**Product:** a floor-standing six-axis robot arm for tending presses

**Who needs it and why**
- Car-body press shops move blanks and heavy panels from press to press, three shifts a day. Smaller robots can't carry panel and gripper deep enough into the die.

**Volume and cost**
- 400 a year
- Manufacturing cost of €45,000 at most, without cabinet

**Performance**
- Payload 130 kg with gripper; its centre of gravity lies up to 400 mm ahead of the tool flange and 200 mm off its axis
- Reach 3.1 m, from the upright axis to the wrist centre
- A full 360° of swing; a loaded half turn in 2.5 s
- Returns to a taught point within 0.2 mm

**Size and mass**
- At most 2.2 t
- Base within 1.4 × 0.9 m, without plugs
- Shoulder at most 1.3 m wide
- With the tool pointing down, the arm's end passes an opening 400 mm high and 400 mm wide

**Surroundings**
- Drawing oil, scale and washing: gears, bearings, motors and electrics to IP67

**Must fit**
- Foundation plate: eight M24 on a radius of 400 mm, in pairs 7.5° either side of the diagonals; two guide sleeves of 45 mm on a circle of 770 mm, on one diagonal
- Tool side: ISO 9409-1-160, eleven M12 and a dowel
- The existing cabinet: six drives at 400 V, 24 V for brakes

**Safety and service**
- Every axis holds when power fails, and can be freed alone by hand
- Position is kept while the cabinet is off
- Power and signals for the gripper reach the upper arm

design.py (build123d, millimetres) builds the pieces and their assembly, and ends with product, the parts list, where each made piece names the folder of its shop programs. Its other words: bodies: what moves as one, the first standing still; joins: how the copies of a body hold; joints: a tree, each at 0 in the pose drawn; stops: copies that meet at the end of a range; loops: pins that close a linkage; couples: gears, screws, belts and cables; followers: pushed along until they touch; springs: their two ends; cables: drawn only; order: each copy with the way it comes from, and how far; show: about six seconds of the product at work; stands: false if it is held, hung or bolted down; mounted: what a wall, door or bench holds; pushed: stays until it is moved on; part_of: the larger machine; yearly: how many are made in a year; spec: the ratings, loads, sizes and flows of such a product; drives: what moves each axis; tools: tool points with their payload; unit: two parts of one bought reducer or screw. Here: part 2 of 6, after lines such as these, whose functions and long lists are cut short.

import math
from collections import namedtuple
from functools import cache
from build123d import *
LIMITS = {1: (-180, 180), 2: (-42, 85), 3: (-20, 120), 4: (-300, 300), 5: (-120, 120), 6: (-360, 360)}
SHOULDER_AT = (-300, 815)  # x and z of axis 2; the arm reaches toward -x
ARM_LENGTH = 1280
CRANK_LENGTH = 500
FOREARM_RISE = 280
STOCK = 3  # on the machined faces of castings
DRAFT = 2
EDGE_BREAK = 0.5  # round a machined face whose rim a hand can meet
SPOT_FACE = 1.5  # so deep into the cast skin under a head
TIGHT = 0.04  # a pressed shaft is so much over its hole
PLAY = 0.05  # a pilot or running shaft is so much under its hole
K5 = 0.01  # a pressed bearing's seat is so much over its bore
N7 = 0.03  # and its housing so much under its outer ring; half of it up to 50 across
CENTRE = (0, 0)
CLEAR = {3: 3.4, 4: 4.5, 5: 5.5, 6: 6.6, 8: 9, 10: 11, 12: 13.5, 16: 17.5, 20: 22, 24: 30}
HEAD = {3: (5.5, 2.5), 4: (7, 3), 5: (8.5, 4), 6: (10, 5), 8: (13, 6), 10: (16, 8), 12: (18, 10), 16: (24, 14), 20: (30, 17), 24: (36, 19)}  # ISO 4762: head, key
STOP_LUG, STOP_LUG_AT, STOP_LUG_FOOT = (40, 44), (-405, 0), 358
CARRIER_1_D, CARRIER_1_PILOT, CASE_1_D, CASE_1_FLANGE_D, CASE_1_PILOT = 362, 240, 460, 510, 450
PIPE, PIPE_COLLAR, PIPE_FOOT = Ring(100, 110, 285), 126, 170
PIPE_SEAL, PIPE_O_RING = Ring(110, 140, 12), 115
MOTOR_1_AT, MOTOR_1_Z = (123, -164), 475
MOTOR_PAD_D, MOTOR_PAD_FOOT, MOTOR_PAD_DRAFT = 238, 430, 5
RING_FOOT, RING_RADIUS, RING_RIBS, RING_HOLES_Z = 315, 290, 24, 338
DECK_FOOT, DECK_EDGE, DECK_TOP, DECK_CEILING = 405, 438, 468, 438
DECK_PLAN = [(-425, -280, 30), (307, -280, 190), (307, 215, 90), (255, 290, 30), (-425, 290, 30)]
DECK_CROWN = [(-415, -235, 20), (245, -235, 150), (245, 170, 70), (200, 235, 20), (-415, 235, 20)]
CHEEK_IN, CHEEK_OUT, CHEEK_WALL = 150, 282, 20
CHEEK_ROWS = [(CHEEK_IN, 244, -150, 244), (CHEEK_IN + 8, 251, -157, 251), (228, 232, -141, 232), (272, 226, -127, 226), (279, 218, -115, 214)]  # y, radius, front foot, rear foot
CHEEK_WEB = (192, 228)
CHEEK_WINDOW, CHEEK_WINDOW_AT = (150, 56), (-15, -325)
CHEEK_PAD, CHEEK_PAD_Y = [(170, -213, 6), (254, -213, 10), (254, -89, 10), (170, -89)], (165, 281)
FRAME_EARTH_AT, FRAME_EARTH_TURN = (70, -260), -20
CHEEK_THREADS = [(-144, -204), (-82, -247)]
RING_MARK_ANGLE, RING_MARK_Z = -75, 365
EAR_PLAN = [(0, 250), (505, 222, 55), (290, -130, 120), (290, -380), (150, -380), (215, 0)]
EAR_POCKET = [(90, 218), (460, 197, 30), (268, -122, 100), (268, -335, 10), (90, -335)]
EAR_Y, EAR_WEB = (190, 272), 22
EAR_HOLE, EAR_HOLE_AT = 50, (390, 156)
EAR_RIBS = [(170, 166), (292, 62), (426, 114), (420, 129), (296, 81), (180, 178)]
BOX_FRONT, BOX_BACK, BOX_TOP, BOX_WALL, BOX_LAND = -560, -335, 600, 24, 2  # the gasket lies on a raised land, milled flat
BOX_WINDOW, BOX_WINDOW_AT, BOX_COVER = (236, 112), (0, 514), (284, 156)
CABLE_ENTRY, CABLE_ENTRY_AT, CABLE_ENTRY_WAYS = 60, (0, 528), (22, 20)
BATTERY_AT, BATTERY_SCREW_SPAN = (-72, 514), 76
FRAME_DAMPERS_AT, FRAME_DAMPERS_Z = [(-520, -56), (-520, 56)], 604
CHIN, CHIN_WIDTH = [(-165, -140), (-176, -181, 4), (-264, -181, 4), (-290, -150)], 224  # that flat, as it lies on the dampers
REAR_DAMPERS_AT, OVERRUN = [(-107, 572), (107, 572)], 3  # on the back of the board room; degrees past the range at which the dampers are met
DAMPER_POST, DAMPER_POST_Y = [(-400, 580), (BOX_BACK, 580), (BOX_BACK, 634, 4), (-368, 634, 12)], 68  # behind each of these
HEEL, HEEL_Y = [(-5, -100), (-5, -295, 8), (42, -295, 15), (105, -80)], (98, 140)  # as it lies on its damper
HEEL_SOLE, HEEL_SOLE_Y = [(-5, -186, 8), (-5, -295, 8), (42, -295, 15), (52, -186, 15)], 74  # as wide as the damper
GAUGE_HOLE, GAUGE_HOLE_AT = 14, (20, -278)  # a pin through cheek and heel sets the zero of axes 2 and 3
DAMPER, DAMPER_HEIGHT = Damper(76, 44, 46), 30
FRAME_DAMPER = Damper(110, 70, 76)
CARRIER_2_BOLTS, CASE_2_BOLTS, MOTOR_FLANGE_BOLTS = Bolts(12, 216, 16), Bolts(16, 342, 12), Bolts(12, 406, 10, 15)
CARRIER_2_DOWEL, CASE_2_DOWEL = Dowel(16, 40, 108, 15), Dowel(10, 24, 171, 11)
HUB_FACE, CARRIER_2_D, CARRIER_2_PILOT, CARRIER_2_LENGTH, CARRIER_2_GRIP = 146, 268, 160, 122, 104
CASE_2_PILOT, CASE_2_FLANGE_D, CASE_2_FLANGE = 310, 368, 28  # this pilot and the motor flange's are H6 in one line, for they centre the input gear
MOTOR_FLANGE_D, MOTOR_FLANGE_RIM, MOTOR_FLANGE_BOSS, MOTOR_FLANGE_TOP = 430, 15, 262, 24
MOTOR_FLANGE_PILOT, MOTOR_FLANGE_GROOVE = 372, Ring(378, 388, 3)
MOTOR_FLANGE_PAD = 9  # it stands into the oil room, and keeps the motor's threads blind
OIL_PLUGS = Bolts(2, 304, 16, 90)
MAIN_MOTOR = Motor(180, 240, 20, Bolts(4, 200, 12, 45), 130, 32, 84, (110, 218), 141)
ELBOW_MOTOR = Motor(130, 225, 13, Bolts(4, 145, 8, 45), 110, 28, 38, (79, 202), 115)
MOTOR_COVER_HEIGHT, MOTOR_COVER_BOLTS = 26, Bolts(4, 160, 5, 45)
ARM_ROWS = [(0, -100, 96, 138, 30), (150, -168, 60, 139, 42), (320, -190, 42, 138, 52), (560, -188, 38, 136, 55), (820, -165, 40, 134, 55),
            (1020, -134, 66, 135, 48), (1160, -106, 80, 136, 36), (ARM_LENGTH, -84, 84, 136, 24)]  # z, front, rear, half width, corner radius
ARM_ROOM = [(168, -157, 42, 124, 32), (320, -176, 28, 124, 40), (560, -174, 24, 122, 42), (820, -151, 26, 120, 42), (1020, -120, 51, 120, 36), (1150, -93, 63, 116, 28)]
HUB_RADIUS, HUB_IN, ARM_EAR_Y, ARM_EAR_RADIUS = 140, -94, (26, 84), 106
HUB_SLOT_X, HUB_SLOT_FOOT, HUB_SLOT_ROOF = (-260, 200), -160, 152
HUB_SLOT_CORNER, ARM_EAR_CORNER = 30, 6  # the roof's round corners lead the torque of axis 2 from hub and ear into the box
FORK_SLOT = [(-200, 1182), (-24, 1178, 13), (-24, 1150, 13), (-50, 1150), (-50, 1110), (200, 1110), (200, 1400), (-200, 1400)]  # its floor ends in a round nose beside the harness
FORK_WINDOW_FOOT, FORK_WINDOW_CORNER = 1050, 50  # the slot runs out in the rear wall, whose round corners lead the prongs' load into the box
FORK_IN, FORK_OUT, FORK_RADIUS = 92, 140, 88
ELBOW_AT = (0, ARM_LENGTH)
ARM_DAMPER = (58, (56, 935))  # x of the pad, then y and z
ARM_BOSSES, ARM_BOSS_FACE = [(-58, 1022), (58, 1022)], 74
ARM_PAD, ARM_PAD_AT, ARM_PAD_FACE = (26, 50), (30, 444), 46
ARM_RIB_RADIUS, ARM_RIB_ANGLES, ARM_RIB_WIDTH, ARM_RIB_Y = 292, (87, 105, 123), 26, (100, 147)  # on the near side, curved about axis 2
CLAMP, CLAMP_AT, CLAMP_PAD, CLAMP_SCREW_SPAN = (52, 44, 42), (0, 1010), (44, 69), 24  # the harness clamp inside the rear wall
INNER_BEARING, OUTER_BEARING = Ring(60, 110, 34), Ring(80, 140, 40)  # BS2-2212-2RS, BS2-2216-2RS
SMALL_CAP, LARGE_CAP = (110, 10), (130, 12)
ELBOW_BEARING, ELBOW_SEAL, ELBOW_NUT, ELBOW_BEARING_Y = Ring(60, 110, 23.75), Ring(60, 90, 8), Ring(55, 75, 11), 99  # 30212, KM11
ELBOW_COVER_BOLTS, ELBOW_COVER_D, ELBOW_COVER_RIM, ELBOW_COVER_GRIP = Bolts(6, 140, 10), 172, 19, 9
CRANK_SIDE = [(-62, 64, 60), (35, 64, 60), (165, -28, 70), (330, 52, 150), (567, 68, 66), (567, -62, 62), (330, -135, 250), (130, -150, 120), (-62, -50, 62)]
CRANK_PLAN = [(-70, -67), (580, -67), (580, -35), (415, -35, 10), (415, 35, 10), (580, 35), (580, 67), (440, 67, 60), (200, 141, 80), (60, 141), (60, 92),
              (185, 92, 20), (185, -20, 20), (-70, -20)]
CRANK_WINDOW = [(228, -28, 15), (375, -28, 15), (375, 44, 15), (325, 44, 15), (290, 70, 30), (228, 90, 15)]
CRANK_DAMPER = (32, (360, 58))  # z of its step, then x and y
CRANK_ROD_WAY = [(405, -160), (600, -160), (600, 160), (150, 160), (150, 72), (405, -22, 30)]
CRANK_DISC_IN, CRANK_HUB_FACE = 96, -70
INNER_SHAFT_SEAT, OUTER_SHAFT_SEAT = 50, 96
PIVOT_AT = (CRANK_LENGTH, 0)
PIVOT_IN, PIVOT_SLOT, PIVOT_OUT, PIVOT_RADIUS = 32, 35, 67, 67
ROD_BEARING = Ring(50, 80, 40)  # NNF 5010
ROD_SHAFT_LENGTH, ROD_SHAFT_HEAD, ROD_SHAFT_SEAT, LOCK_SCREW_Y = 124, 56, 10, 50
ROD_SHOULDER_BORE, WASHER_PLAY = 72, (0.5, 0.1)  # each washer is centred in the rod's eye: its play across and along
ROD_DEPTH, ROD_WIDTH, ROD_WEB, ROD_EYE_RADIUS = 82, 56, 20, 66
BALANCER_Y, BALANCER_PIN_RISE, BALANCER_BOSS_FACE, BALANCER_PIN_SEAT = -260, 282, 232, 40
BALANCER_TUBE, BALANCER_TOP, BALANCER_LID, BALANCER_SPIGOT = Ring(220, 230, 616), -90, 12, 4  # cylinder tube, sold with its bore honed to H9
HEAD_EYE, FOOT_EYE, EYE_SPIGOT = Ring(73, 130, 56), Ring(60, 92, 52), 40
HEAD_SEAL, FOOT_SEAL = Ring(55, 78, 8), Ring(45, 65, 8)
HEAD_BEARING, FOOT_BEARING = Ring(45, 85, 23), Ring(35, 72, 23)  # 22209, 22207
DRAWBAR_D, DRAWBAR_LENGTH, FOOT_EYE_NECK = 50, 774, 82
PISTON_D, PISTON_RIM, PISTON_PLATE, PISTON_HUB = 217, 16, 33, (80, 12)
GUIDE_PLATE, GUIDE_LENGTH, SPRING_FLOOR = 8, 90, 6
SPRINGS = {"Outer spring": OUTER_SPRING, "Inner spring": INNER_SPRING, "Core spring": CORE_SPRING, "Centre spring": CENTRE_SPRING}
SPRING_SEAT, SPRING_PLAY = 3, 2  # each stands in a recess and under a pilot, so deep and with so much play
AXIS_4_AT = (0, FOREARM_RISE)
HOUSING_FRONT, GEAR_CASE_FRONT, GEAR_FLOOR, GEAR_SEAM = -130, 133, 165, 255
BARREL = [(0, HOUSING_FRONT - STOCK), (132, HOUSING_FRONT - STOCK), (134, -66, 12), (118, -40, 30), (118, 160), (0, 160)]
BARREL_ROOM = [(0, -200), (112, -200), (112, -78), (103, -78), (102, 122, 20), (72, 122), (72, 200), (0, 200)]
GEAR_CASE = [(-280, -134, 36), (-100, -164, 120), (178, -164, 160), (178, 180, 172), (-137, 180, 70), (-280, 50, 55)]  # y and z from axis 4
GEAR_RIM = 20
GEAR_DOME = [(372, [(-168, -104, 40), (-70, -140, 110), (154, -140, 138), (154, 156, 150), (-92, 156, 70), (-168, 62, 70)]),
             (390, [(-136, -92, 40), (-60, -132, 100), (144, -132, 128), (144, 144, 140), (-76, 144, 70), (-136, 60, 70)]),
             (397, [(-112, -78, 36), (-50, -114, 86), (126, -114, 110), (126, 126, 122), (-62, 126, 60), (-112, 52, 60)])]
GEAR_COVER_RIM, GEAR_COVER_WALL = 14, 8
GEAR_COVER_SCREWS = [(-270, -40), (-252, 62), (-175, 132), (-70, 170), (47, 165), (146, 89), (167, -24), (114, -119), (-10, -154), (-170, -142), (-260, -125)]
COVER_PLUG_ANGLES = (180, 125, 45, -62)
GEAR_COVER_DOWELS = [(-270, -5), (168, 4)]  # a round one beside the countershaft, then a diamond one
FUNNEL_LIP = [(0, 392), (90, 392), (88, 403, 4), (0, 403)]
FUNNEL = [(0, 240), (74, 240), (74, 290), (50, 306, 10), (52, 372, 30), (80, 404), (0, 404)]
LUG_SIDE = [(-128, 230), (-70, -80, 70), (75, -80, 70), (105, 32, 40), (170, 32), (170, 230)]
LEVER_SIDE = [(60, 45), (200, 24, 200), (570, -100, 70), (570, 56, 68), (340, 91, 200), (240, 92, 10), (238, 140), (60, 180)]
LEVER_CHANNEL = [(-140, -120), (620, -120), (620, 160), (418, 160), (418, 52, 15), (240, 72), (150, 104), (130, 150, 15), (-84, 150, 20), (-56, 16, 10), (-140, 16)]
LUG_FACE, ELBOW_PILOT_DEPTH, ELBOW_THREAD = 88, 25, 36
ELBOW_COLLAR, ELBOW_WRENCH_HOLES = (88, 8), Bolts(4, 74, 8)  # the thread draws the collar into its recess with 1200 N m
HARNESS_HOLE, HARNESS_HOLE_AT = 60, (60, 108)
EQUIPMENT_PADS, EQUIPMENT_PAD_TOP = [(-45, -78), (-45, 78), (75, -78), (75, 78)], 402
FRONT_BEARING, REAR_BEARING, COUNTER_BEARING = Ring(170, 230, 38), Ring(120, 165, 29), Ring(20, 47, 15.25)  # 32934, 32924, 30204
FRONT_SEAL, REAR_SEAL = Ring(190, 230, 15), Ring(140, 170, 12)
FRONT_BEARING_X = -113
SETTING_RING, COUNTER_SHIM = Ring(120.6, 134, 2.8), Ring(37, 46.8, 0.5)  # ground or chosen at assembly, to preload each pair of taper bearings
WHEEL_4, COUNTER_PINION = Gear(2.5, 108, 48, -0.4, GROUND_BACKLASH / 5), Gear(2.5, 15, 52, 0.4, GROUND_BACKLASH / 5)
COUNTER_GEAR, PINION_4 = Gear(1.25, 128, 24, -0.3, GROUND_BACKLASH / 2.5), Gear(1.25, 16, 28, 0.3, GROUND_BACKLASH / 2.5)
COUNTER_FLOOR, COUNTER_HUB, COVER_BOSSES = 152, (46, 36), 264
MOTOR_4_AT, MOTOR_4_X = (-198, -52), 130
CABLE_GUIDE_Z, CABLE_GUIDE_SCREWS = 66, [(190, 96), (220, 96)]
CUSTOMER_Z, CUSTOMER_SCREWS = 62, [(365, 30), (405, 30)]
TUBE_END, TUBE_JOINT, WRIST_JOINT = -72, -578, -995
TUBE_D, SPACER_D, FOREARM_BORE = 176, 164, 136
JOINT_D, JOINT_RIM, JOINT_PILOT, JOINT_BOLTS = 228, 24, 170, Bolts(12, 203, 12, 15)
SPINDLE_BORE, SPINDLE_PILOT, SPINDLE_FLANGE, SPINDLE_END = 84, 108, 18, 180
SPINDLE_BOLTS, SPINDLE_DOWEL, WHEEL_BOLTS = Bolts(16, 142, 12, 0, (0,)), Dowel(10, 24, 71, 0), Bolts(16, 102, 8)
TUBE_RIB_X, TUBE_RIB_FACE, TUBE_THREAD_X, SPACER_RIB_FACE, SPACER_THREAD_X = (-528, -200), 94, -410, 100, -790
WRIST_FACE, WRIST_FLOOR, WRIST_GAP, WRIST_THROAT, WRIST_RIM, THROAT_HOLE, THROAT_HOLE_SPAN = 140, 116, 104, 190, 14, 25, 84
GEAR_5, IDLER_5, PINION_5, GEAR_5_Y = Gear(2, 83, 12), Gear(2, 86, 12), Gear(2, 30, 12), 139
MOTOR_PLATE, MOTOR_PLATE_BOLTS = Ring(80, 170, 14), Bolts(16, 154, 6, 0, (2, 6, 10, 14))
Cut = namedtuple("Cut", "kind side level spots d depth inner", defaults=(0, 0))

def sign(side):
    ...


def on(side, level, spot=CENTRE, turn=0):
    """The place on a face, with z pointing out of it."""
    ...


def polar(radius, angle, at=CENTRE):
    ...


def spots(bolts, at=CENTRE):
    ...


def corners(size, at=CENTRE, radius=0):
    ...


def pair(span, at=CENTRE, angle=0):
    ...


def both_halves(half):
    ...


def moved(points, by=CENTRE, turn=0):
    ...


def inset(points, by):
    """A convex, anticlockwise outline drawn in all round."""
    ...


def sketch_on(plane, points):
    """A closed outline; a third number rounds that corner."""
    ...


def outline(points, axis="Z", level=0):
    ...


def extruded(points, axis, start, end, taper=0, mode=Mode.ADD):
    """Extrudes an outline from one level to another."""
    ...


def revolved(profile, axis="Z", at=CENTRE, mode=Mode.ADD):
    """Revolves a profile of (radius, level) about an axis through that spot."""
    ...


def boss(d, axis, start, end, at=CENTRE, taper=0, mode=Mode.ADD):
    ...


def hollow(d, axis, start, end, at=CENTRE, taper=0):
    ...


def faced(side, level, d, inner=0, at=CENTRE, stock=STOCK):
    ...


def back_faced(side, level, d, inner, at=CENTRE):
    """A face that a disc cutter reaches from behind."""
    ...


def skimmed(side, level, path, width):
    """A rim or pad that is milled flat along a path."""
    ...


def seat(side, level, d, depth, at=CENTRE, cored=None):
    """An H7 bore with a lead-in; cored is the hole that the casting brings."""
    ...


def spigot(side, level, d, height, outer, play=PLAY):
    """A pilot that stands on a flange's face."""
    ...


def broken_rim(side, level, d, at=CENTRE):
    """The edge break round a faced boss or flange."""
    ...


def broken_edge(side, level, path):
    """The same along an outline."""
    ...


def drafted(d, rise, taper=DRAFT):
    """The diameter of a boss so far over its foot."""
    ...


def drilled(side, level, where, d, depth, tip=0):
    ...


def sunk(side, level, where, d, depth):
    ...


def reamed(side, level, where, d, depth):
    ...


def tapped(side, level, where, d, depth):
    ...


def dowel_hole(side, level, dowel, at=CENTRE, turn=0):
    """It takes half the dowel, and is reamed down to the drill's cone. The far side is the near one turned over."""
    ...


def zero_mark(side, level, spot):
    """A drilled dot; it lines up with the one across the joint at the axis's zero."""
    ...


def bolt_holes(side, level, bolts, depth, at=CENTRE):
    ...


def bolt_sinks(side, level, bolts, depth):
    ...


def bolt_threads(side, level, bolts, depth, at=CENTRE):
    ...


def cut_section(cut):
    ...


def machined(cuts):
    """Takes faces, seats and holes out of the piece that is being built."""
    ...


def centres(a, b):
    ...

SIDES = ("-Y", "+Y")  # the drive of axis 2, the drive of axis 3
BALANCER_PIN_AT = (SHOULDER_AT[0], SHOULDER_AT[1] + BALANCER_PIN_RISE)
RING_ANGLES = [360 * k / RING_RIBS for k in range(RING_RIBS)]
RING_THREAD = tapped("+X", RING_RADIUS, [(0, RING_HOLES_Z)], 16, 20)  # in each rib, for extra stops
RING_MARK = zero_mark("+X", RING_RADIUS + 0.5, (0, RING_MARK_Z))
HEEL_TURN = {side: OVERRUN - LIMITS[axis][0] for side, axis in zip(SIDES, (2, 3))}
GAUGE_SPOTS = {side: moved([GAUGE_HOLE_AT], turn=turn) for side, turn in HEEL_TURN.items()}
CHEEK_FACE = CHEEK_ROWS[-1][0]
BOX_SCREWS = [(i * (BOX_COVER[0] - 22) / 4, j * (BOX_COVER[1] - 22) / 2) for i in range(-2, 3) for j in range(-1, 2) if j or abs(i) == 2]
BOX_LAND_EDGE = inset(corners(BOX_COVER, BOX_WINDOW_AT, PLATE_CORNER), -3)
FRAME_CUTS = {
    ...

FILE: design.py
    "pin seat": seat("-Y", -BALANCER_BOSS_FACE, BALANCER_PIN_SEAT, 58, BALANCER_PIN_AT),
    "cover face": skimmed("-X", BOX_FRONT, inset(corners(BOX_COVER, BOX_WINDOW_AT, 19), 9), 38),
    "cover face edge": broken_edge("-X", BOX_FRONT, BOX_LAND_EDGE),
    "cover threads": tapped("-X", BOX_FRONT, moved(BOX_SCREWS, BOX_WINDOW_AT), 6, 14),
    "battery threads": tapped("-X", BOX_BACK - BOX_WALL, pair(BATTERY_SCREW_SPAN, BATTERY_AT, 90), 4, 10),
    "damper threads": tapped("+Z", FRAME_DAMPERS_Z, [p for at in FRAME_DAMPERS_AT for p in pair(FRAME_DAMPER.screw_span, at, 90)], 6, 13),
    "rear damper threads": tapped("+X", BOX_BACK, [p for at in REAR_DAMPERS_AT for p in pair(FRAME_DAMPER.screw_span, at, 90)], 6, 12),
    "earth thread": tapped("-Y", -CHEEK_FACE, moved([FRAME_EARTH_AT], SHOULDER_AT), 6, 12),
    "clip threads": tapped("-Y", -CHEEK_FACE, moved(CHEEK_THREADS, SHOULDER_AT), 8, 12),
    **{f"fork lift threads {side}": tapped(side, edge + sign(side) * 3, [(-238, 422), (20, 422)], 20, 26) for side, edge in zip(SIDES, (DECK_PLAN[0][1], DECK_PLAN[-1][1]))},
}


def cheek_outline(radius, front, rear, foot):
    """Round about axis 2, with a straight edge down to each foot."""
    def touch(x):
        return math.degrees(math.atan2(foot, x) + math.copysign(math.acos(radius / math.hypot(x, foot)), x))

    first, last = touch(rear), touch(front) + 360
    quarter = (last - first) / 4
    crown = [(*polar(radius / math.cos(math.radians(quarter)), first + k * quarter), radius - 1) for k in (1, 3)]
    return moved([(front, foot, 12), (rear, foot, 12), *crown], SHOULDER_AT)


@cache
def frame_casting():
    foot = DECK_FOOT + 2 - SHOULDER_AT[1]
    with BuildPart() as frame:
        loft([outline(DECK_PLAN, "Z", DECK_FOOT), outline(inset(DECK_PLAN, 1), "Z", DECK_EDGE), outline(DECK_CROWN, "Z", DECK_TOP)], ruled=True)
        boss(2 * RING_RADIUS - 24, "Z", DECK_FOOT, RING_FOOT - STOCK, taper=DRAFT)
        for angle in RING_ANGLES:
            extruded(moved(corners((40, 44), (RING_RADIUS - 19, 0), 7), turn=angle), "Z", DECK_FOOT, RING_FOOT - STOCK, 1.2)
        boss(MOTOR_PAD_D, "Z", MOTOR_PAD_FOOT, MOTOR_1_Z + STOCK, MOTOR_1_AT, MOTOR_PAD_DRAFT)
        for cut in (FRAME_CUTS[f"fork lift threads {side}"] for side in SIDES):
            for spot in cut.spots:
                boss(32, "Y", sign(cut.side) * 260, cut.level, spot)
        # The board room reaches forward between the cheeks, and carries the dampers
        box = [(DECK_PLAN[0][0] + 3, DECK_FOOT + 4), (BOX_BACK, DECK_FOOT + 4), (BOX_BACK, BOX_TOP, 12), (BOX_FRONT + BOX_LAND, BOX_TOP, 2), (BOX_FRONT + BOX_LAND, 428, 3)]
        extruded(box, "Y", -CHEEK_IN - 12, CHEEK_IN + 12)
        extruded(BOX_LAND_EDGE, "X", BOX_FRONT + BOX_LAND, BOX_FRONT - STOCK)
        extruded(corners((FRAME_DAMPER.width + 1, CHIN_WIDTH + 4), (FRAME_DAMPERS_AT[0][0], 0), 10), "Z", BOX_TOP, FRAME_DAMPERS_Z, DRAFT)
        for way in (-1, 1):
            extruded(DAMPER_POST, "Y", way * DAMPER_POST_Y, way * CHEEK_IN)
        # The far cheek carries a ribbed ear
        extruded(moved(EAR_PLAN, SHOULDER_AT), "Y", *EAR_Y)
        extruded(moved(EAR_POCKET, SHOULDER_AT), "Y", EAR_Y[0], EAR_Y[1] - EAR_WEB, mode=Mode.SUBTRACT)
        extruded(moved(EAR_RIBS, SHOULDER_AT), "Y", EAR_Y[0] + 6, EAR_Y[1] - EAR_WEB)
        hollow(EAR_HOLE, "Y", *EAR_Y, moved([EAR_HOLE_AT], SHOULDER_AT)[0])
        # The near cheek carries a pad round its gauge hole, and the balancer's pin
        extruded(moved(CHEEK_PAD, SHOULDER_AT), "Y", -CHEEK_PAD_Y[0], -CHEEK_PAD_Y[1])
        extruded(moved([(-105, -75), (115, -75), (28, 39, 25), (-28, 39, 25)], BALANCER_PIN_AT), "Y", -CHEEK_IN - 4, -BALANCER_BOSS_FACE + 4)
        boss(70, "Y", -CHEEK_IN - 10, -BALANCER_BOSS_FACE - STOCK, BALANCER_PIN_AT)
        hollow(BALANCER_PIN_SEAT - 2 * STOCK, "Y", -CHEEK_IN, -CHEEK_OUT, BALANCER_PIN_AT)
        for way in (-1, 1):
            loft([outline(cheek_outline(*row, foot), "Y", way * y) for y, *row in CHEEK_ROWS], ruled=True)
            boss(MOTOR_FLANGE_D, "Y", way * 260, way * (CHEEK_OUT + STOCK), SHOULDER_AT)
            room = [(0, CHEEK_IN), (216, CHEEK_IN), (208, CHEEK_WEB[0], 10), (CASE_2_PILOT / 2 - STOCK, CHEEK_WEB[0]), (CASE_2_PILOT / 2 - STOCK, CHEEK_WEB[1] + STOCK),
                    (MOTOR_FLANGE_PILOT / 2 - STOCK, CHEEK_WEB[1] + STOCK), (MOTOR_FLANGE_PILOT / 2 - STOCK, 300), (0, 300)]
            revolved([(r, way * y, *rest) for r, y, *rest in room], "Y", SHOULDER_AT, Mode.SUBTRACT)
            leg = [(-122, -368, 15), (208, -368, 15), (212, -105, 6), (100, -232, 200), (-90, -232, 150), (-176, -160, 6)]
            extruded(moved(leg, SHOULDER_AT), "Y", way * (CHEEK_IN + CHEEK_WALL), way * (CHEEK_OUT - CHEEK_WALL - 3), mode=Mode.SUBTRACT)
            extruded(moved(corners(CHEEK_WINDOW, CHEEK_WINDOW_AT, 27), SHOULDER_AT), "Y", way * (CHEEK_IN - 1), way * 300, mode=Mode.SUBTRACT)
        # Gear chamber of axis 1, and the room for the boards
        revolved([(0, 300), (CASE_1_PILOT / 2 - STOCK, 300), (CASE_1_PILOT / 2 - STOCK, 360), (240, 380, 20), (240, DECK_CEILING, 25), (0, DECK_CEILING)], mode=Mode.SUBTRACT)
        hollow(PIPE.outer + 6, "Z", DECK_FOOT, MOTOR_1_Z)
        hollow(PIPE_SEAL.outer - 2 * STOCK, "Z", DECK_FOOT, DECK_CEILING + PIPE_SEAL.width + 7)
        extruded(corners((90, 400), (-355, 0), 25), "Z", DECK_FOOT, DECK_CEILING, 8, Mode.SUBTRACT)
        extruded(corners(STOP_LUG, STOP_LUG_AT, 4), "Z", DECK_CEILING, STOP_LUG_FOOT, 1.5)
        hollow(90, "Z", 372, MOTOR_1_Z + STOCK, MOTOR_1_AT)
        extruded(corners(BOX_WINDOW, BOX_WINDOW_AT, 12), "X", BOX_FRONT - STOCK, BOX_BACK - BOX_WALL, mode=Mode.SUBTRACT)
        hollow(CABLE_ENTRY, "X", BOX_BACK - BOX_WALL, BOX_BACK, CABLE_ENTRY_AT)
    return frame.part


def make_frame():
    with BuildPart() as frame:
        add(frame_casting())
        machined(FRAME_CUTS.values())
        for cut, angles in ((RING_THREAD, RING_ANGLES), (RING_MARK, [RING_MARK_ANGLE])):
            tool = revolve(sketch_on(Plane.XZ, cut_section(cut)), Axis.Z, mode=Mode.PRIVATE)
            with Locations(*[Rot(0, 0, angle) * on(cut.side, cut.level, cut.spots[0]) for angle in angles]):
                add(tool, mode=Mode.SUBTRACT)
    return frame.part


MOTOR_FLANGE_CUTS = {
    "spigot end": faced("-Z", -10, MOTOR_FLANGE_PILOT + 12, 330),
    "spigot": spigot("-Z", 0, MOTOR_FLANGE_PILOT, 10, MOTOR_FLANGE_D + 6),
    "joint rim": broken_rim("-Z", 0, drafted(MOTOR_FLANGE_D, STOCK)),
    "O-ring groove": Cut("groove", "-Z", 0, [CENTRE], MOTOR_FLANGE_GROOVE.outer, MOTOR_FLANGE_GROOVE.width, MOTOR_FLANGE_GROOVE.bore),
    "motor face": faced("+Z", MOTOR_FLANGE_TOP, MOTOR_FLANGE_BOSS + 6, 110),
    "motor face rim": broken_rim("+Z", MOTOR_FLANGE_TOP, MOTOR_FLANGE_BOSS + 1),
    "motor pilot": seat("+Z", MOTOR_FLANGE_TOP, MAIN_MOTOR.pilot, MOTOR_FLANGE_TOP + MOTOR_FLANGE_PAD + 0.5),
    "motor threads": bolt_threads("+Z", MOTOR_FLANGE_TOP, MAIN_MOTOR.bolts, 23),
    "screw holes": bolt_holes("+Z", MOTOR_FLANGE_RIM, MOTOR_FLANGE_BOLTS, MOTOR_FLANGE_RIM),
    "screw seats": bolt_sinks("+Z", MOTOR_FLANGE_RIM, MOTOR_FLANGE_BOLTS, 2),
    "plug seats": sunk("+Z", MOTOR_FLANGE_RIM, spots(OIL_PLUGS), 25, 2),
    "plug threads": bolt_threads("+Z", MOTOR_FLANGE_RIM - 2, OIL_PLUGS, 21),
}


@cache
def motor_flange_casting():
    rim, top, bore = MOTOR_FLANGE_D / 2, MOTOR_FLANGE_TOP + STOCK, MAIN_MOTOR.pilot / 2 - STOCK
    with BuildPart() as flange:
        revolved([(bore - 1, -STOCK), (bore, -MOTOR_FLANGE_PAD), (120, -MOTOR_FLANGE_PAD), (128, -STOCK), (168, -STOCK), (172, -10 - STOCK), (MOTOR_FLANGE_PILOT / 2 + STOCK, -10 - STOCK),
                  (MOTOR_FLANGE_PILOT / 2 + STOCK + 1, -STOCK), (rim, -STOCK), (rim - 0.6, MOTOR_FLANGE_RIM, 2), (MOTOR_FLANGE_BOSS / 2 + 2, MOTOR_FLANGE_RIM, 4),
                  (MOTOR_FLANGE_BOSS / 2, top), (bore, top)])
    return flange.part


def make_motor_flange():
    with BuildPart() as flange:
        add(motor_flange_casting())
        machined(MOTOR_FLANGE_CUTS.values())
    return flange.part


def octagon(motor):
    """The motor's body: its corners are cut back for the flange screws."""
    half = motor.frame / 2
    edge = (motor.bolts.pcd / 2 - HEAD[motor.bolts.d][0] / 2 - 1) * math.sqrt(2) - half
    return [p for k in range(4) for p in moved([(half, -edge, 10), (half, edge, 10)], turn=90 * k)]


MOTOR_COVER_CUTS = {
    "joint face": faced("-Z", 0, MAIN_MOTOR.frame + 24, 130),
    "screw holes": bolt_holes("+Z", MOTOR_COVER_HEIGHT, MOTOR_COVER_BOLTS, MOTOR_COVER_HEIGHT),
    "screw seats": bolt_sinks("+Z", MOTOR_COVER_HEIGHT, MOTOR_COVER_BOLTS, 6),
}


@cache
def motor_cover_casting():
    with BuildPart() as cover:
        extruded(octagon(MAIN_MOTOR), "Z", -STOCK, MOTOR_COVER_HEIGHT, DRAFT)
        fillet(cover.edges().group_by(Axis.Z)[-1], 3)
        revolved([(0, -STOCK), (72, -STOCK), (70, MOTOR_COVER_HEIGHT - 5, 6), (0, MOTOR_COVER_HEIGHT - 5)], mode=Mode.SUBTRACT)
    return cover.part


def make_motor_cover():
    with BuildPart() as cover:
        add(motor_cover_casting())
        machined(MOTOR_COVER_CUTS.values())
    return cover.part


# ================================================================ lower arm, parallel arm and rod
HUB_BOSS_D, HUB_BOSS_FOOT, FORK_BOSS_D = 2 * HUB_RADIUS + 4, HUB_IN + 10, 2 * FORK_RADIUS + 8
HUB_SLOTS = [[(HUB_IN, HUB_SLOT_FOOT), (ARM_EAR_Y[0], HUB_SLOT_FOOT), (ARM_EAR_Y[0], HUB_SLOT_ROOF, HUB_SLOT_CORNER), (HUB_IN, HUB_SLOT_ROOF, HUB_SLOT_CORNER)],
             [(ARM_EAR_Y[1], HUB_SLOT_FOOT), (HUB_FACE, HUB_SLOT_FOOT), (HUB_FACE, HUB_SLOT_ROOF), (ARM_EAR_Y[1], HUB_SLOT_ROOF, ARM_EAR_CORNER)]]
LOWER_ARM_CUTS = {
    "hub face": faced("-Y", -HUB_FACE, 2 * HUB_RADIUS + 8, 90),
    "hub rim": broken_rim("-Y", -HUB_FACE, drafted(HUB_BOSS_D, HUB_FACE + HUB_BOSS_FOOT)),
    "reducer pilot": seat("-Y", -HUB_FACE, CARRIER_2_PILOT, 6, cored=INNER_BEARING.outer - 2 * STOCK),
    "inner bearing seat": seat("-Y", 6 - HUB_FACE, INNER_BEARING.outer - K5, HUB_FACE + HUB_IN - 5),
    "reducer threads": bolt_threads("-Y", -HUB_FACE, CARRIER_2_BOLTS, 30),
    "reducer dowel": dowel_hole("-Y", -HUB_FACE, CARRIER_2_DOWEL),
    "gauge hole": drilled("-Y", -HEEL_Y[1], GAUGE_SPOTS["-Y"], GAUGE_HOLE, HEEL_Y[1] - HEEL_SOLE_Y),
    "outer bearing seat": seat("+Y", ARM_EAR_Y[1], OUTER_BEARING.outer - K5, OUTER_BEARING.width, cored=LARGE_CAP[0] - 2 * STOCK),
    "outer cap seat": seat("+Y", ARM_EAR_Y[1] - OUTER_BEARING.width, LARGE_CAP[0], ARM_EAR_Y[1] - OUTER_BEARING.width - ARM_EAR_Y[0] + 1),
    **{f"{name} {side}": cut for side in SIDES for name, cut in {
        "elbow face": faced(side, sign(side) * FORK_OUT, 2 * FORK_RADIUS + 10, 90, ELBOW_AT),
        "elbow rim": broken_rim(side, sign(side) * FORK_OUT, drafted(FORK_BOSS_D, FORK_OUT), ELBOW_AT),
        "elbow bearing seat": seat(side, sign(side) * FORK_OUT, ELBOW_BEARING.outer - N7, FORK_OUT - ELBOW_BEARING_Y, ELBOW_AT),
        "elbow seal seat": seat(side, sign(side) * ELBOW_BEARING_Y, ELBOW_SEAL.outer, ELBOW_BEARING_Y - FORK_IN + 1, ELBOW_AT),
        "elbow threads": bolt_threads(side, sign(side) * FORK_OUT, ELBOW_COVER_BOLTS, 23, ELBOW_AT),
    }.items()},
    "damper threads": tapped("+X", ARM_DAMPER[0], pair(DAMPER.screw_span, ARM_DAMPER[1], 90), 6, 12),
    "equipment threads": tapped("+X", ARM_BOSS_FACE, ARM_BOSSES, 8, 12),
    "clamp holes": drilled("+X", CLAMP_PAD[1], pair(CLAMP_SCREW_SPAN, CLAMP_AT, 90), CLEAR[6], CLAMP_PAD[1] - CLAMP_PAD[0]),
}


def arm_section(z, front, rear, half, radius):
    """A rounded box that leans in from the parting at y = 0."""
    lean = half * math.tan(math.radians(DRAFT))
    return outline([(front, 0), (front + lean, -half, radius), (rear - lean, -half, radius), (rear, 0), (rear - lean, half, radius), (front + lean, half, radius)], "Z", z)


@cache
def lower_arm_casting():
    with BuildPart() as arm:
        loft([arm_section(*row) for row in ARM_ROWS])
        boss(HUB_BOSS_D, "Y", HUB_BOSS_FOOT, -HUB_FACE - STOCK, taper=DRAFT)
        boss(2 * ARM_EAR_RADIUS, "Y", ARM_EAR_Y[0] - 10, ARM_EAR_Y[1] + 10, taper=DRAFT)
        for way in (-1, 1):
            boss(FORK_BOSS_D, "Y", 0, way * (FORK_OUT + STOCK), ELBOW_AT, DRAFT)
        extruded(corners((DAMPER.width + 10, DAMPER.length + 10), ARM_DAMPER[1], 10), "X", 10, ARM_DAMPER[0])
        extruded(corners(ARM_PAD, ARM_PAD_AT, 12), "X", 30, ARM_PAD_FACE)
        extruded(moved(CHIN, turn=-LIMITS[2][1] - OVERRUN), "Y", -CHIN_WIDTH / 2, CHIN_WIDTH / 2)
        with BuildSketch(Plane.XZ.offset(ARM_RIB_Y[0])):
            SlotArc(Edge.make_three_point_arc(*[polar(ARM_RIB_RADIUS, angle) for angle in ARM_RIB_ANGLES]), ARM_RIB_WIDTH)
        extrude(amount=ARM_RIB_Y[1] - ARM_RIB_Y[0], taper=5)
        for spot in ARM_BOSSES:
            boss(32, "X", 50, ARM_BOSS_FACE, spot, 5)
        loft([arm_section(*row) for row in ARM_ROOM], mode=Mode.SUBTRACT)
        extruded(corners((24, CLAMP[1] + 4), CLAMP_AT, 10), "X", *CLAMP_PAD)
        # Room for the parallel arm, the harness and the arm housing
        for slot in HUB_SLOTS:
            extruded(slot, "X", *HUB_SLOT_X, mode=Mode.SUBTRACT)
        extruded(moved(HEEL, turn=HEEL_TURN["-Y"]), "Y", -HEEL_Y[0], -HEEL_Y[1])
        extruded(moved(HEEL_SOLE, turn=HEEL_TURN["-Y"]), "Y", -HEEL_SOLE_Y, -HEEL_Y[0])
        extruded(corners((150, 104), (-58, -30), 20), "Z", HUB_SLOT_ROOF - HUB_SLOT_CORNER, 190, mode=Mode.SUBTRACT)
        extruded(FORK_SLOT, "Y", -FORK_IN, FORK_IN, mode=Mode.SUBTRACT)
        extruded(corners((2 * FORK_IN, 2 * (ARM_LENGTH - FORK_WINDOW_FOOT)), ELBOW_AT, FORK_WINDOW_CORNER), "X", 0, FORK_RADIUS, mode=Mode.SUBTRACT)
        hollow(INNER_BEARING.outer - 2 * STOCK, "Y", -160, 0)
        hollow(INNER_BEARING.outer + 4, "Y", HUB_IN, HUB_IN - 10, taper=30)  # the lead-in for the bearing
        hollow(LARGE_CAP[0] - 2 * STOCK, "Y", 0, 160)
        hollow(ELBOW_SEAL.outer - 2 * STOCK, "Y", -160, 160, ELBOW_AT)
        for way in (-1, 1):
            hollow(ELBOW_BEARING.outer - 2 * STOCK, "Y", way * (ELBOW_BEARING_Y + STOCK), way * 160, ELBOW_AT)
    return arm.part


def make_lower_arm():
    with BuildPart() as arm:
        add(lower_arm_casting())
        machined(LOWER_ARM_CUTS.values())
    return arm.part


PIVOT_CUTS = {  # the fork for a rod end, on the parallel arm and on the arm housing
    "rod shaft head": seat("-Y", -PIVOT_OUT, ROD_SHAFT_HEAD + 2, ROD_SHAFT_SEAT, PIVOT_AT, cored=ROD_BEARING.bore - 2 * STOCK),
    "rod shaft bore": seat("-Y", ROD_SHAFT_SEAT - PIVOT_OUT, ROD_BEARING.bore, 2 * PIVOT_OUT - ROD_SHAFT_SEAT + 1, PIVOT_AT),
    "near washer face": back_faced("+Y", -PIVOT_IN, 78, 40, PIVOT_AT),
    "far washer face": back_faced("-Y", PIVOT_IN, 78, 40, PIVOT_AT),
    "lock screw thread": tapped("+X", CRANK_LENGTH + PIVOT_RADIUS + 3, [(LOCK_SCREW_Y, 0)], 10, PIVOT_RADIUS + 7 - ROD_BEARING.bore / 2),
}


def pivot_bosses():
    for way in (-1, 1):
        boss(74, "Y", way * (PIVOT_IN - STOCK), way * (PIVOT_SLOT + 5), PIVOT_AT)
    hollow(ROD_BEARING.bore - 2 * STOCK, "Y", -PIVOT_OUT, PIVOT_OUT, PIVOT_AT)


PARALLEL_ARM_CUTS = {
    "hub face": faced("+Y", HUB_FACE, 2 * HUB_RADIUS + 8, 80),
    "reducer pilot": seat("+Y", HUB_FACE, CARRIER_2_PILOT, 11, cored=OUTER_SHAFT_SEAT - 2 * STOCK),
    "outer shaft seat": seat("+Y", HUB_FACE - 11, OUTER_SHAFT_SEAT, HUB_FACE - 10 - CRANK_DISC_IN),
    "reducer threads": bolt_threads("+Y", HUB_FACE, CARRIER_2_BOLTS, 30),
    "reducer dowel": dowel_hole("+Y", HUB_FACE, CARRIER_2_DOWEL),
    "gauge hole": drilled("+Y", HEEL_Y[1], GAUGE_SPOTS["+Y"], GAUGE_HOLE, HEEL_Y[1] - HEEL_SOLE_Y),
    "collar face": faced("-Y", CRANK_HUB_FACE, 96, 30),
    "inner shaft seat": seat("-Y", CRANK_HUB_FACE, INNER_SHAFT_SEAT, 51),
    "damper threads": tapped("+Z", CRANK_DAMPER[0], pair(DAMPER.screw_span, CRANK_DAMPER[1]), 6, 13),
    **PIVOT_CUTS,
}

@cache
def parallel_arm_casting():
    with BuildPart() as crank:
        extruded(CRANK_SIDE, "Y", -PIVOT_OUT - 5, HUB_FACE)
        extruded(CRANK_PLAN, "Z", -200, 200, mode=Mode.INTERSECT)
        extruded(CRANK_WINDOW, "Z", -200, 200, mode=Mode.SUBTRACT)
        extruded(corners((DAMPER.length + 12, 100), CRANK_DAMPER[1]), "Z", CRANK_DAMPER[0], 200, mode=Mode.SUBTRACT)
        extruded(CRANK_ROD_WAY, "Y", -PIVOT_SLOT, PIVOT_SLOT, mode=Mode.SUBTRACT)
        revolved([(0, CRANK_DISC_IN), (HUB_RADIUS + 2, CRANK_DISC_IN, 6), (HUB_RADIUS, HUB_FACE + STOCK), (0, HUB_FACE + STOCK)], "Y")
        boss(92, "Y", -PIVOT_OUT + 5, CRANK_HUB_FACE - STOCK, taper=5)
        extruded(moved(HEEL, turn=HEEL_TURN["+Y"]), "Y", *HEEL_Y)
        extruded(moved(HEEL_SOLE, turn=HEEL_TURN["+Y"]), "Y", HEEL_SOLE_Y, HEEL_Y[0])
        hollow(INNER_SHAFT_SEAT - 2 * STOCK, "Y", -100, 0)
        hollow(OUTER_SHAFT_SEAT - 2 * STOCK, "Y", 0, 160)
        pivot_bosses()
    return crank.part


def make_parallel_arm():
    with BuildPart() as crank:
        add(parallel_arm_casting())
        machined(PARALLEL_ARM_CUTS.values())
    return crank.part


ROD_CUTS = {f"{name}, {end} eye": cut for end, at in (("lower", CENTRE), ("upper", ELBOW_AT)) for name, cut in {
    "bearing seat": seat("-Y", -ROD_WIDTH / 2, ROD_BEARING.outer - K5, (ROD_WIDTH + ROD_BEARING.width) / 2, at, cored=ROD_SHOULDER_BORE - 8),
    "washer seat": seat("+Y", ROD_WIDTH / 2, ROD_SHOULDER_BORE, (ROD_WIDTH - ROD_BEARING.width) / 2 + 1, at, cored=ROD_SHOULDER_BORE - 8)}.items()}
ROD_CUTS["clamp holes"] = drilled("-Y", -ROD_WEB / 2, pair(ARM_LENGTH - 320, (0, ARM_LENGTH / 2), 90), 8, ROD_WEB)  # two holes in the web hold it on the mill


@cache
def parallel_rod_casting():
    half, neck = ROD_DEPTH / 2, 130
    side = [(half + 16, 20), (half, neck, 200), (half, ARM_LENGTH - neck, 200), (half + 16, ARM_LENGTH - 20)]
    with BuildPart() as rod:
        extruded(side + [(-x, *rest) for x, *rest in side[::-1]], "Y", 0, ROD_WIDTH / 2 - 2, 4)
        fillet(rod.edges().group_by(Axis.Y)[-1], 5)
        flute = extrude(outline(corners((ROD_DEPTH - 30, ARM_LENGTH - 2 * neck), (0, ARM_LENGTH / 2), 24), "Y", ROD_WIDTH / 2), (ROD_WIDTH - ROD_WEB) / 2, taper=20, mode=Mode.PRIVATE)
        add(flute.fillet(6, flute.edges().group_by(Axis.Y)[0]), mode=Mode.SUBTRACT)
        for at in (CENTRE, ELBOW_AT):
            revolved([(0, 0), (ROD_EYE_RADIUS, 0), (ROD_EYE_RADIUS - 1, ROD_WIDTH / 2, 5), (0, ROD_WIDTH / 2)], "Y", at)
            hollow(ROD_SHOULDER_BORE - 2 * STOCK, "Y", ROD_WIDTH / 2, 0, at, DRAFT)
        mirror(about=Plane.XZ)
    return rod.part


def make_parallel_rod():
    with BuildPart() as rod:
        add(parallel_rod_casting())
        machined(ROD_CUTS.values())
    return rod.part


BALANCER_EYE_CUTS = {
    "spigot end": faced("-Z", BALANCER_TOP - 6, EYE_SPIGOT + 12),
    "spigot": spigot("-Z", BALANCER_TOP, EYE_SPIGOT, 6, 170),
    "bearing seat": seat("-Y", -HEAD_EYE.width / 2, HEAD_BEARING.outer - N7, (HEAD_EYE.width + HEAD_BEARING.width) / 2, cored=HEAD_EYE.bore - 2),
    "seal seat": seat("+Y", HEAD_EYE.width / 2, HEAD_SEAL.outer, (HEAD_EYE.width - HEAD_BEARING.width) / 2 + 1, cored=HEAD_EYE.bore - 2),
    "puller thread": tapped("-Y", -HEAD_EYE.width / 2, [(0, 53)], 8, 14),
}


@cache
def balancer_eye_casting():
    rim, foot = HEAD_EYE.outer / 2, BALANCER_TOP - STOCK
    with BuildPart() as eye:
        extruded([(-rim - 9, foot), (rim + 9, foot), (rim - 3, rim, rim - 1), (3 - rim, rim, rim - 1)], "Y", 0, HEAD_EYE.width / 2, DRAFT)
        fillet(eye.edges().group_by(Axis.Y)[-1].filter_by_position(Axis.Z, BALANCER_TOP, rim + 1), 5)
        hollow(HEAD_EYE.bore, "Y", HEAD_EYE.width / 2, 0, taper=DRAFT)
        mirror(about=Plane.XZ)
        revolved([(0, BALANCER_TOP), (EYE_SPIGOT / 2 + STOCK, BALANCER_TOP), (EYE_SPIGOT / 2 + STOCK, foot - 5), (0, foot - 6)])
    return eye.part


def make_balancer_eye():
    with BuildPart() as eye:
        add(balancer_eye_casting())
        machined(BALANCER_EYE_CUTS.values())
    return eye.part


DRAWBAR_EYE_CUTS = {
    "bearing seat": seat("-Y", -FOOT_EYE.width / 2, FOOT_BEARING.outer - N7, (FOOT_EYE.width + FOOT_BEARING.width) / 2, cored=FOOT_EYE.bore - 2),
    "seal seat": seat("+Y", FOOT_EYE.width / 2, FOOT_SEAL.outer, (FOOT_EYE.width - FOOT_BEARING.width) / 2 + 1, cored=FOOT_EYE.bore - 2),
    "bar face": faced("+Z", FOOT_EYE_NECK, DRAWBAR_D + 6),
    "stud thread": tapped("+Z", FOOT_EYE_NECK, [CENTRE], 24, 31),
}


@cache
def drawbar_eye_casting():
    with BuildPart() as eye:
        revolved([(0, -FOOT_EYE.width / 2), (FOOT_EYE.outer / 2 - 1, -FOOT_EYE.width / 2, 5), (FOOT_EYE.outer / 2, 0), (FOOT_EYE.outer / 2 - 1, FOOT_EYE.width / 2, 5), (0, FOOT_EYE.width / 2)], "Y")
        revolved([(0, 30), (20, 30), (20, 46), (DRAWBAR_D / 2, 64), (DRAWBAR_D / 2, FOOT_EYE_NECK + 2), (0, FOOT_EYE_NECK + STOCK)])
        for way in (-1, 1):
            hollow(FOOT_EYE.bore, "Y", way * FOOT_EYE.width / 2, 0, taper=DRAFT)
    return eye.part


def make_drawbar_eye():
    with BuildPart() as eye:
        add(drawbar_eye_casting())
        machined(DRAWBAR_EYE_CUTS.values())
    return eye.part


def spring_recesses(level):
    """Steps of (diameter, z where it ends) round the springs' lower ends, from below; the outer spring stands at that level."""
    return [(spring.outer + SPRING_PLAY, level - spring.step + SPRING_SEAT) for spring in reversed(SPRINGS.values())]


def spring_pilots(level):
    """The same inside their upper ends."""
    return [(spring.outer - 2 * spring.wire - SPRING_PLAY, level - spring.step) for spring in reversed(SPRINGS.values())]


SPRING_GUIDE_CUTS = {"bore": seat("+Z", GUIDE_LENGTH / 2, DRAWBAR_D + 2 * PLAY, GUIDE_LENGTH + 1, cored=DRAWBAR_D - 2 * STOCK),
                     "rim": spigot("+Z", -GUIDE_PLATE / 2 - 1, PISTON_D + 1, GUIDE_PLATE + SPRING_SEAT + 1, PISTON_D + 12)}


@cache
def spring_guide_casting():
    bore, end, face, rim = DRAWBAR_D / 2 - STOCK, GUIDE_LENGTH / 2, GUIDE_PLATE / 2, PISTON_D / 2 + STOCK
    below = [p for d, z in spring_pilots(-face) for p in ((d / 2 - 0.2, z - SPRING_SEAT), (d / 2, z))]
    above = [p for d, z in spring_recesses(face) for p in ((d / 2 - 0.2, z - SPRING_SEAT), (d / 2, z))]
    with BuildPart() as guide:
        revolved([(bore, -end), (33, -end, 3), (35, below[0][1], 6), *below, (rim, -face), (rim - 0.4, face + SPRING_SEAT), *above[::-1], (35, above[0][1], 6), (33, end, 3), (bore, end)])
    return guide.part


def make_spring_guide():
    with BuildPart() as guide:
        add(spring_guide_casting())
        machined(SPRING_GUIDE_CUTS.values())
    return guide.part


# ================================================================ arm housing and forearm
def counter_centre():
    """The countershaft stands where it meshes with both the wheel and the motor's pinion."""
    a, b, c = centres(WHEEL_4, COUNTER_PINION), centres(COUNTER_GEAR, PINION_4), math.hypot(*MOTOR_4_AT)
    return polar(a, math.degrees(math.atan2(MOTOR_4_AT[1], MOTOR_4_AT[0]) - math.acos((a * a + c * c - b * b) / (2 * a * c))))


COUNTER_AT = counter_centre()
COUNTER_SPOT, MOTOR_4_SPOT = moved([COUNTER_AT, MOTOR_4_AT], AXIS_4_AT)
ARM_HOUSING_CUTS = {
    "front face": faced("-X", HOUSING_FRONT, 272, 210, AXIS_4_AT),
    "front bearing seat": seat("-X", HOUSING_FRONT, FRONT_BEARING.outer - N7, FRONT_BEARING_X + FRONT_BEARING.width - HOUSING_FRONT, AXIS_4_AT),
    "cover face": skimmed("+X", GEAR_SEAM, moved(inset(GEAR_CASE, GEAR_RIM / 2), AXIS_4_AT), GEAR_RIM + 4),
    "rear bearing seat": seat("+X", GEAR_FLOOR, REAR_BEARING.outer - N7, REAR_BEARING.width, AXIS_4_AT, cored=144),
    "countershaft seat": seat("+X", GEAR_FLOOR, COUNTER_BEARING.outer - N7 / 2, GEAR_FLOOR - COUNTER_FLOOR, COUNTER_SPOT, cored=0),
    "countershaft relief": sunk("+X", COUNTER_FLOOR, [COUNTER_SPOT], 38, 2),
    "motor pilot": seat("+X", GEAR_FLOOR, ELBOW_MOTOR.pilot, GEAR_FLOOR - MOTOR_4_X + 1, MOTOR_4_SPOT),
    "motor face": back_faced("-X", MOTOR_4_X, 168, 94, MOTOR_4_SPOT),
    "motor threads": bolt_threads("-X", MOTOR_4_X, ELBOW_MOTOR.bolts, 14.5, MOTOR_4_SPOT),
    "cover threads": tapped("+X", GEAR_SEAM, moved(GEAR_COVER_SCREWS, AXIS_4_AT), 8, 21),
    "cover dowels": reamed("+X", GEAR_SEAM, moved(GEAR_COVER_DOWELS, AXIS_4_AT), 8, 13),
    **{f"{name} {side}": cut for side in SIDES for name, cut in {
        "lug face": faced(side, sign(side) * LUG_FACE, 116, ELBOW_COLLAR[0] - 16),
        "elbow collar seat": seat(side, sign(side) * LUG_FACE, ELBOW_COLLAR[0] + 2, ELBOW_COLLAR[1]),
        "elbow collar face": faced(side, sign(side) * (LUG_FACE - ELBOW_COLLAR[1]), ELBOW_COLLAR[0] - 8),
        "elbow shaft seat": seat(side, sign(side) * (LUG_FACE - ELBOW_COLLAR[1]), ELBOW_BEARING.bore, ELBOW_PILOT_DEPTH - ELBOW_COLLAR[1], cored=0),
        "elbow shaft thread": tapped(side, sign(side) * (LUG_FACE - ELBOW_PILOT_DEPTH), [CENTRE], ELBOW_THREAD, LUG_FACE - ELBOW_PILOT_DEPTH - PIVOT_SLOT + 4),
    }.items()},
    **PIVOT_CUTS,
    "equipment threads": tapped("+Z", EQUIPMENT_PAD_TOP, EQUIPMENT_PADS, 12, 20),
    "cable guide threads": tapped("-Y", -PIVOT_OUT, CABLE_GUIDE_SCREWS, 8, 16),
    "bracket threads": tapped("+Y", PIVOT_OUT, CUSTOMER_SCREWS, 8, 16),
    "zero mark": zero_mark("+Z", FOREARM_RISE + BARREL[1][0] + 0.5, (HOUSING_FRONT + 8, 0)),
}


@cache
def arm_housing_casting():
    with BuildPart() as housing:
        extruded(moved(GEAR_CASE, AXIS_4_AT), "X", GEAR_SEAM + STOCK, GEAR_CASE_FRONT, DRAFT)
        fillet(housing.edges().group_by(Axis.X)[0], 10)
        revolved(BARREL, "X", AXIS_4_AT)
        for side, half in ((LUG_SIDE, LUG_FACE - 4), (LEVER_SIDE, PIVOT_OUT)):
            cheek = extrude(outline(side, "Y"), half, both=True, mode=Mode.PRIVATE)
            add(cheek.fillet(6, cheek.faces().filter_by(Axis.Y).edges()))
        boss(110, "Y", -LUG_FACE - STOCK, LUG_FACE + STOCK)
        boss(164, "X", MOTOR_4_X - STOCK, GEAR_FLOOR, MOTOR_4_SPOT)
        for spot in EQUIPMENT_PADS:
            boss(48, "Z", FOREARM_RISE + 40, EQUIPMENT_PAD_TOP, spot, 4)
        extruded(LEVER_CHANNEL, "Y", -PIVOT_SLOT, PIVOT_SLOT, mode=Mode.SUBTRACT)
        pivot_bosses()
        for way in (-1, 1):
            hollow(ELBOW_COLLAR[0] + 2 - 2 * STOCK, "Y", way * (LUG_FACE + STOCK), way * (LUG_FACE + STOCK - ELBOW_COLLAR[1]))
        hollow(HARNESS_HOLE, "Y", -LUG_FACE, LUG_FACE, HARNESS_HOLE_AT)
        revolved(BARREL_ROOM, "X", AXIS_4_AT, Mode.SUBTRACT)
        extruded(moved(inset(GEAR_CASE, GEAR_RIM), AXIS_4_AT), "X", GEAR_FLOOR, GEAR_SEAM + STOCK, mode=Mode.SUBTRACT)
        hollow(ELBOW_MOTOR.pilot - 2 * STOCK, "X", MOTOR_4_X - STOCK, GEAR_FLOOR, MOTOR_4_SPOT)
    return housing.part


def make_arm_housing():
    with BuildPart() as housing:
        add(arm_housing_casting())
        machined(ARM_HOUSING_CUTS.values())
    return housing.part


COVER_PLUGS = [polar(102, angle) for angle in COVER_PLUG_ANGLES]
GEAR_COVER_CUTS = {
    "joint face": skimmed("-X", GEAR_SEAM, inset(GEAR_CASE, 13), 36),
    "seal boss": faced("-X", COVER_BOSSES, 196, 140),
    "countershaft boss": faced("-X", COVER_BOSSES, 84, at=COUNTER_AT),
    "seal seat": seat("-X", COVER_BOSSES, REAR_SEAL.outer, REAR_SEAL.width, cored=148),
    "countershaft seat": seat("-X", COVER_BOSSES, COUNTER_BEARING.outer - N7, COUNTER_BEARING.width + COUNTER_SHIM.width, COUNTER_AT, cored=36),
    "screw holes": drilled("-X", GEAR_SEAM, GEAR_COVER_SCREWS, CLEAR[8], GEAR_COVER_RIM),
    "dowel holes": reamed("-X", GEAR_SEAM, GEAR_COVER_DOWELS, 8, GEAR_COVER_RIM + 1),
    "screw spot faces": sunk("+X", GEAR_SEAM + GEAR_COVER_RIM, GEAR_COVER_SCREWS, 15, SPOT_FACE),
    "plug spot faces": sunk("+X", GEAR_DOME[-1][0], COVER_PLUGS, 18, SPOT_FACE),
    "plug threads": tapped("+X", GEAR_DOME[-1][0] - SPOT_FACE, COVER_PLUGS, 10, 12 - SPOT_FACE),
}


@cache
def gear_cover_casting():
    foot = GEAR_SEAM + GEAR_COVER_RIM
    rows = [(foot - 1, inset(GEAR_CASE, 18)), (foot + 22, inset(GEAR_CASE, 21)), *GEAR_DOME]
    room = [(GEAR_SEAM - STOCK, inset(GEAR_CASE, 22)), (foot + 18, inset(GEAR_CASE, 30)), *[(x - 6, inset(plan, GEAR_COVER_WALL)) for x, plan in GEAR_DOME[:2]]]
    with BuildPart() as cover:
        extruded(GEAR_CASE, "X", GEAR_SEAM - STOCK, foot, DRAFT)
        dome = loft([outline(plan, "X", x) for x, plan in rows], ruled=True)
        revolved(FUNNEL_LIP, "X")
        loft([outline(plan, "X", x) for x, plan in room], ruled=True, mode=Mode.SUBTRACT)
        revolved([(0, COVER_BOSSES - STOCK), (94, COVER_BOSSES - STOCK), (94, 286), (59, 312, 10), (61, 368, 20), (82, 388), (0, 388)], "X")
        # The countershaft's boss is bridged to the seal's, and stands on two crossed ribs that run to the walls and the roof
        boss(76, "X", COVER_BOSSES - STOCK, 296, COUNTER_AT)
        extruded(corners((70, 64), (COUNTER_AT[0] + 35, COUNTER_AT[1] - 3)), "X", foot, 286)
        for size in ((300, 10), (12, 300)):
            rib = extrude(outline(corners(size, COUNTER_AT), "X", foot), GEAR_DOME[1][0] - foot, mode=Mode.PRIVATE)
            add(rib & dome)
        hollow(38, "X", COVER_BOSSES - STOCK, 286, COUNTER_AT)
        revolved(FUNNEL, "X", mode=Mode.SUBTRACT)
    return cover.part


def make_gear_cover():
    with BuildPart() as cover:
        add(gear_cover_casting())
        machined(GEAR_COVER_CUTS.values())
    return cover.part


def joint_cuts(level):
    """The front flange of a forearm section."""
    return {
        "spigot end": faced("-X", level - 6, JOINT_PILOT + 12, FOREARM_BORE),
        "spigot": spigot("-X", level, JOINT_PILOT, 6, JOINT_D + 6, 3 * PLAY),
        "front rim": broken_rim("-X", level, JOINT_D),
        "screw face": back_faced("+X", level + JOINT_RIM, JOINT_D + 6, JOINT_BOLTS.pcd - 21),
        "screw holes": bolt_holes("-X", level, JOINT_BOLTS, JOINT_RIM),
        "front dowel": reamed("-X", level, JOINT_DOWEL, 10, 12),
    }


def joint_flange(level, tube):
    """Its screw face runs out in a cast chamfer."""
    return [(0, level - 6 - STOCK), (JOINT_PILOT / 2 + STOCK, level - 6 - STOCK), (JOINT_PILOT / 2 + STOCK, level - STOCK), (JOINT_D / 2, level - STOCK),
            (JOINT_D / 2, level + JOINT_RIM - EDGE_BREAK), (JOINT_D / 2 - 2 - EDGE_BREAK, level + JOINT_RIM + 2), (tube / 2 + 2, level + JOINT_RIM + STOCK), (tube / 2, level + JOINT_RIM + 20)]


JOINT_DOWEL = [(0, JOINT_BOLTS.pcd / 2)]
FOREARM_TUBE_CUTS = {
    **joint_cuts(TUBE_JOINT),
    "rear face": faced("+X", TUBE_END, FRONT_BEARING.bore + 12, SPINDLE_PILOT - 10),
    "bearing seat": spigot("+X", FRONT_BEARING_X, FRONT_BEARING.bore, TUBE_END - FRONT_BEARING_X, FRONT_SEAL.bore + 10, -TIGHT),
    "seal land": spigot("+X", HOUSING_FRONT - 6, FRONT_SEAL.bore, FRONT_BEARING_X - HOUSING_FRONT + 6, FRONT_SEAL.bore + 10, 0),
    "seal shoulder rim": broken_rim("+X", HOUSING_FRONT - 6, FRONT_SEAL.bore + 2 * STOCK),
    "spindle pilot": seat("+X", TUBE_END, SPINDLE_PILOT, 7),
    "spindle dowel": dowel_hole("+X", TUBE_END, SPINDLE_DOWEL),
    "spindle threads": bolt_threads("+X", TUBE_END, SPINDLE_BOLTS, 25),
    **{f"{side} rib threads": tapped(side, sign(side) * TUBE_RIB_FACE, [(TUBE_THREAD_X, 0)], 8, 11) for side in SIDES},
    "zero mark": zero_mark("+Z", FRONT_SEAL.bore / 2 + STOCK, (HOUSING_FRONT - 13, 0)),
}


@cache
def forearm_tube_casting():
    land, journal = FRONT_SEAL.bore / 2 + STOCK, FRONT_BEARING.bore / 2 + STOCK
    with BuildPart() as tube:
        revolved([*joint_flange(TUBE_JOINT, TUBE_D), (TUBE_D / 2, -230, 200), (land, -150), (land, FRONT_BEARING_X + 2), (journal, FRONT_BEARING_X + STOCK),
                  (journal, TUBE_END + STOCK), (0, TUBE_END + STOCK)], "X")
        extruded(both_halves([(x, 10, 9) for x in TUBE_RIB_X]), "Y", -TUBE_RIB_FACE, TUBE_RIB_FACE)
        revolved([(0, -620), (74, -620), (74, -160, 30), (42, -120), (42, -100), (SPINDLE_PILOT / 2 - STOCK, -100), (SPINDLE_PILOT / 2 - STOCK, -50), (0, -50)], "X", mode=Mode.SUBTRACT)
    return tube.part


def make_forearm_tube():
    with BuildPart() as tube:
        add(forearm_tube_casting())
        machined(FOREARM_TUBE_CUTS.values())
    return tube.part


def socket_cuts(level):
    """The rear face of the spacer and of the wrist."""
    return {
        "rear face": faced("+X", level, JOINT_D + 8, JOINT_PILOT - 22),
        "rear rim": broken_rim("+X", level, JOINT_D),
        "rear pilot": seat("+X", level, JOINT_PILOT, 7),
        "joint threads": bolt_threads("+X", level, JOINT_BOLTS, 24),
        "rear dowel": reamed("+X", level, JOINT_DOWEL, 10, 14),
    }


SPACER_CUTS = {**joint_cuts(WRIST_JOINT), **socket_cuts(TUBE_JOINT),
               **{f"{side} rib threads": tapped(side, sign(side) * SPACER_RIB_FACE, [(SPACER_THREAD_X, 0)], 8, 11) for side in SIDES}}


@cache
def spacer_casting():
    bore, mouth = FOREARM_BORE / 2, JOINT_PILOT / 2 - STOCK
    with BuildPart() as spacer:
        revolved([*joint_flange(WRIST_JOINT, SPACER_D), (SPACER_D / 2, TUBE_JOINT - 62, 30), (JOINT_D / 2, TUBE_JOINT - 34, 5), (JOINT_D / 2, TUBE_JOINT + STOCK), (0, TUBE_JOINT + STOCK)], "X")
        # A rib along each side
        for way in (-1, 1):
            extruded(both_halves([(WRIST_JOINT + 50, 11, 9), (TUBE_JOINT - 22, 11, 9)]), "Y", way * 74, way * SPACER_RIB_FACE, 8)
        revolved([(0, WRIST_JOINT - 20), (bore + 6, WRIST_JOINT - 20), (bore + 6, WRIST_JOINT + 12), (bore - 4, WRIST_JOINT + 12), (bore, WRIST_JOINT + 60), (bore, TUBE_JOINT - 70),
                  (bore - 4, TUBE_JOINT - 20), (mouth, TUBE_JOINT - 20), (mouth, TUBE_JOINT + 20), (0, TUBE_JOINT + 20)], "X", mode=Mode.SUBTRACT)
    return spacer.part


def make_spacer():
    with BuildPart() as spacer:
        add(spacer_casting())
        machined(SPACER_CUTS.values())
    return spacer.part


# ================================================================ wrist
IDLER_AT = (centres(GEAR_5, IDLER_5), 0)
MOTOR_5_AT = (IDLER_AT[0] + centres(IDLER_5, PINION_5), 0)
MOTOR_5_Y = WRIST_FLOOR - MOTOR_PLATE.width
IDLER_BOSS = GEAR_5_Y - 7
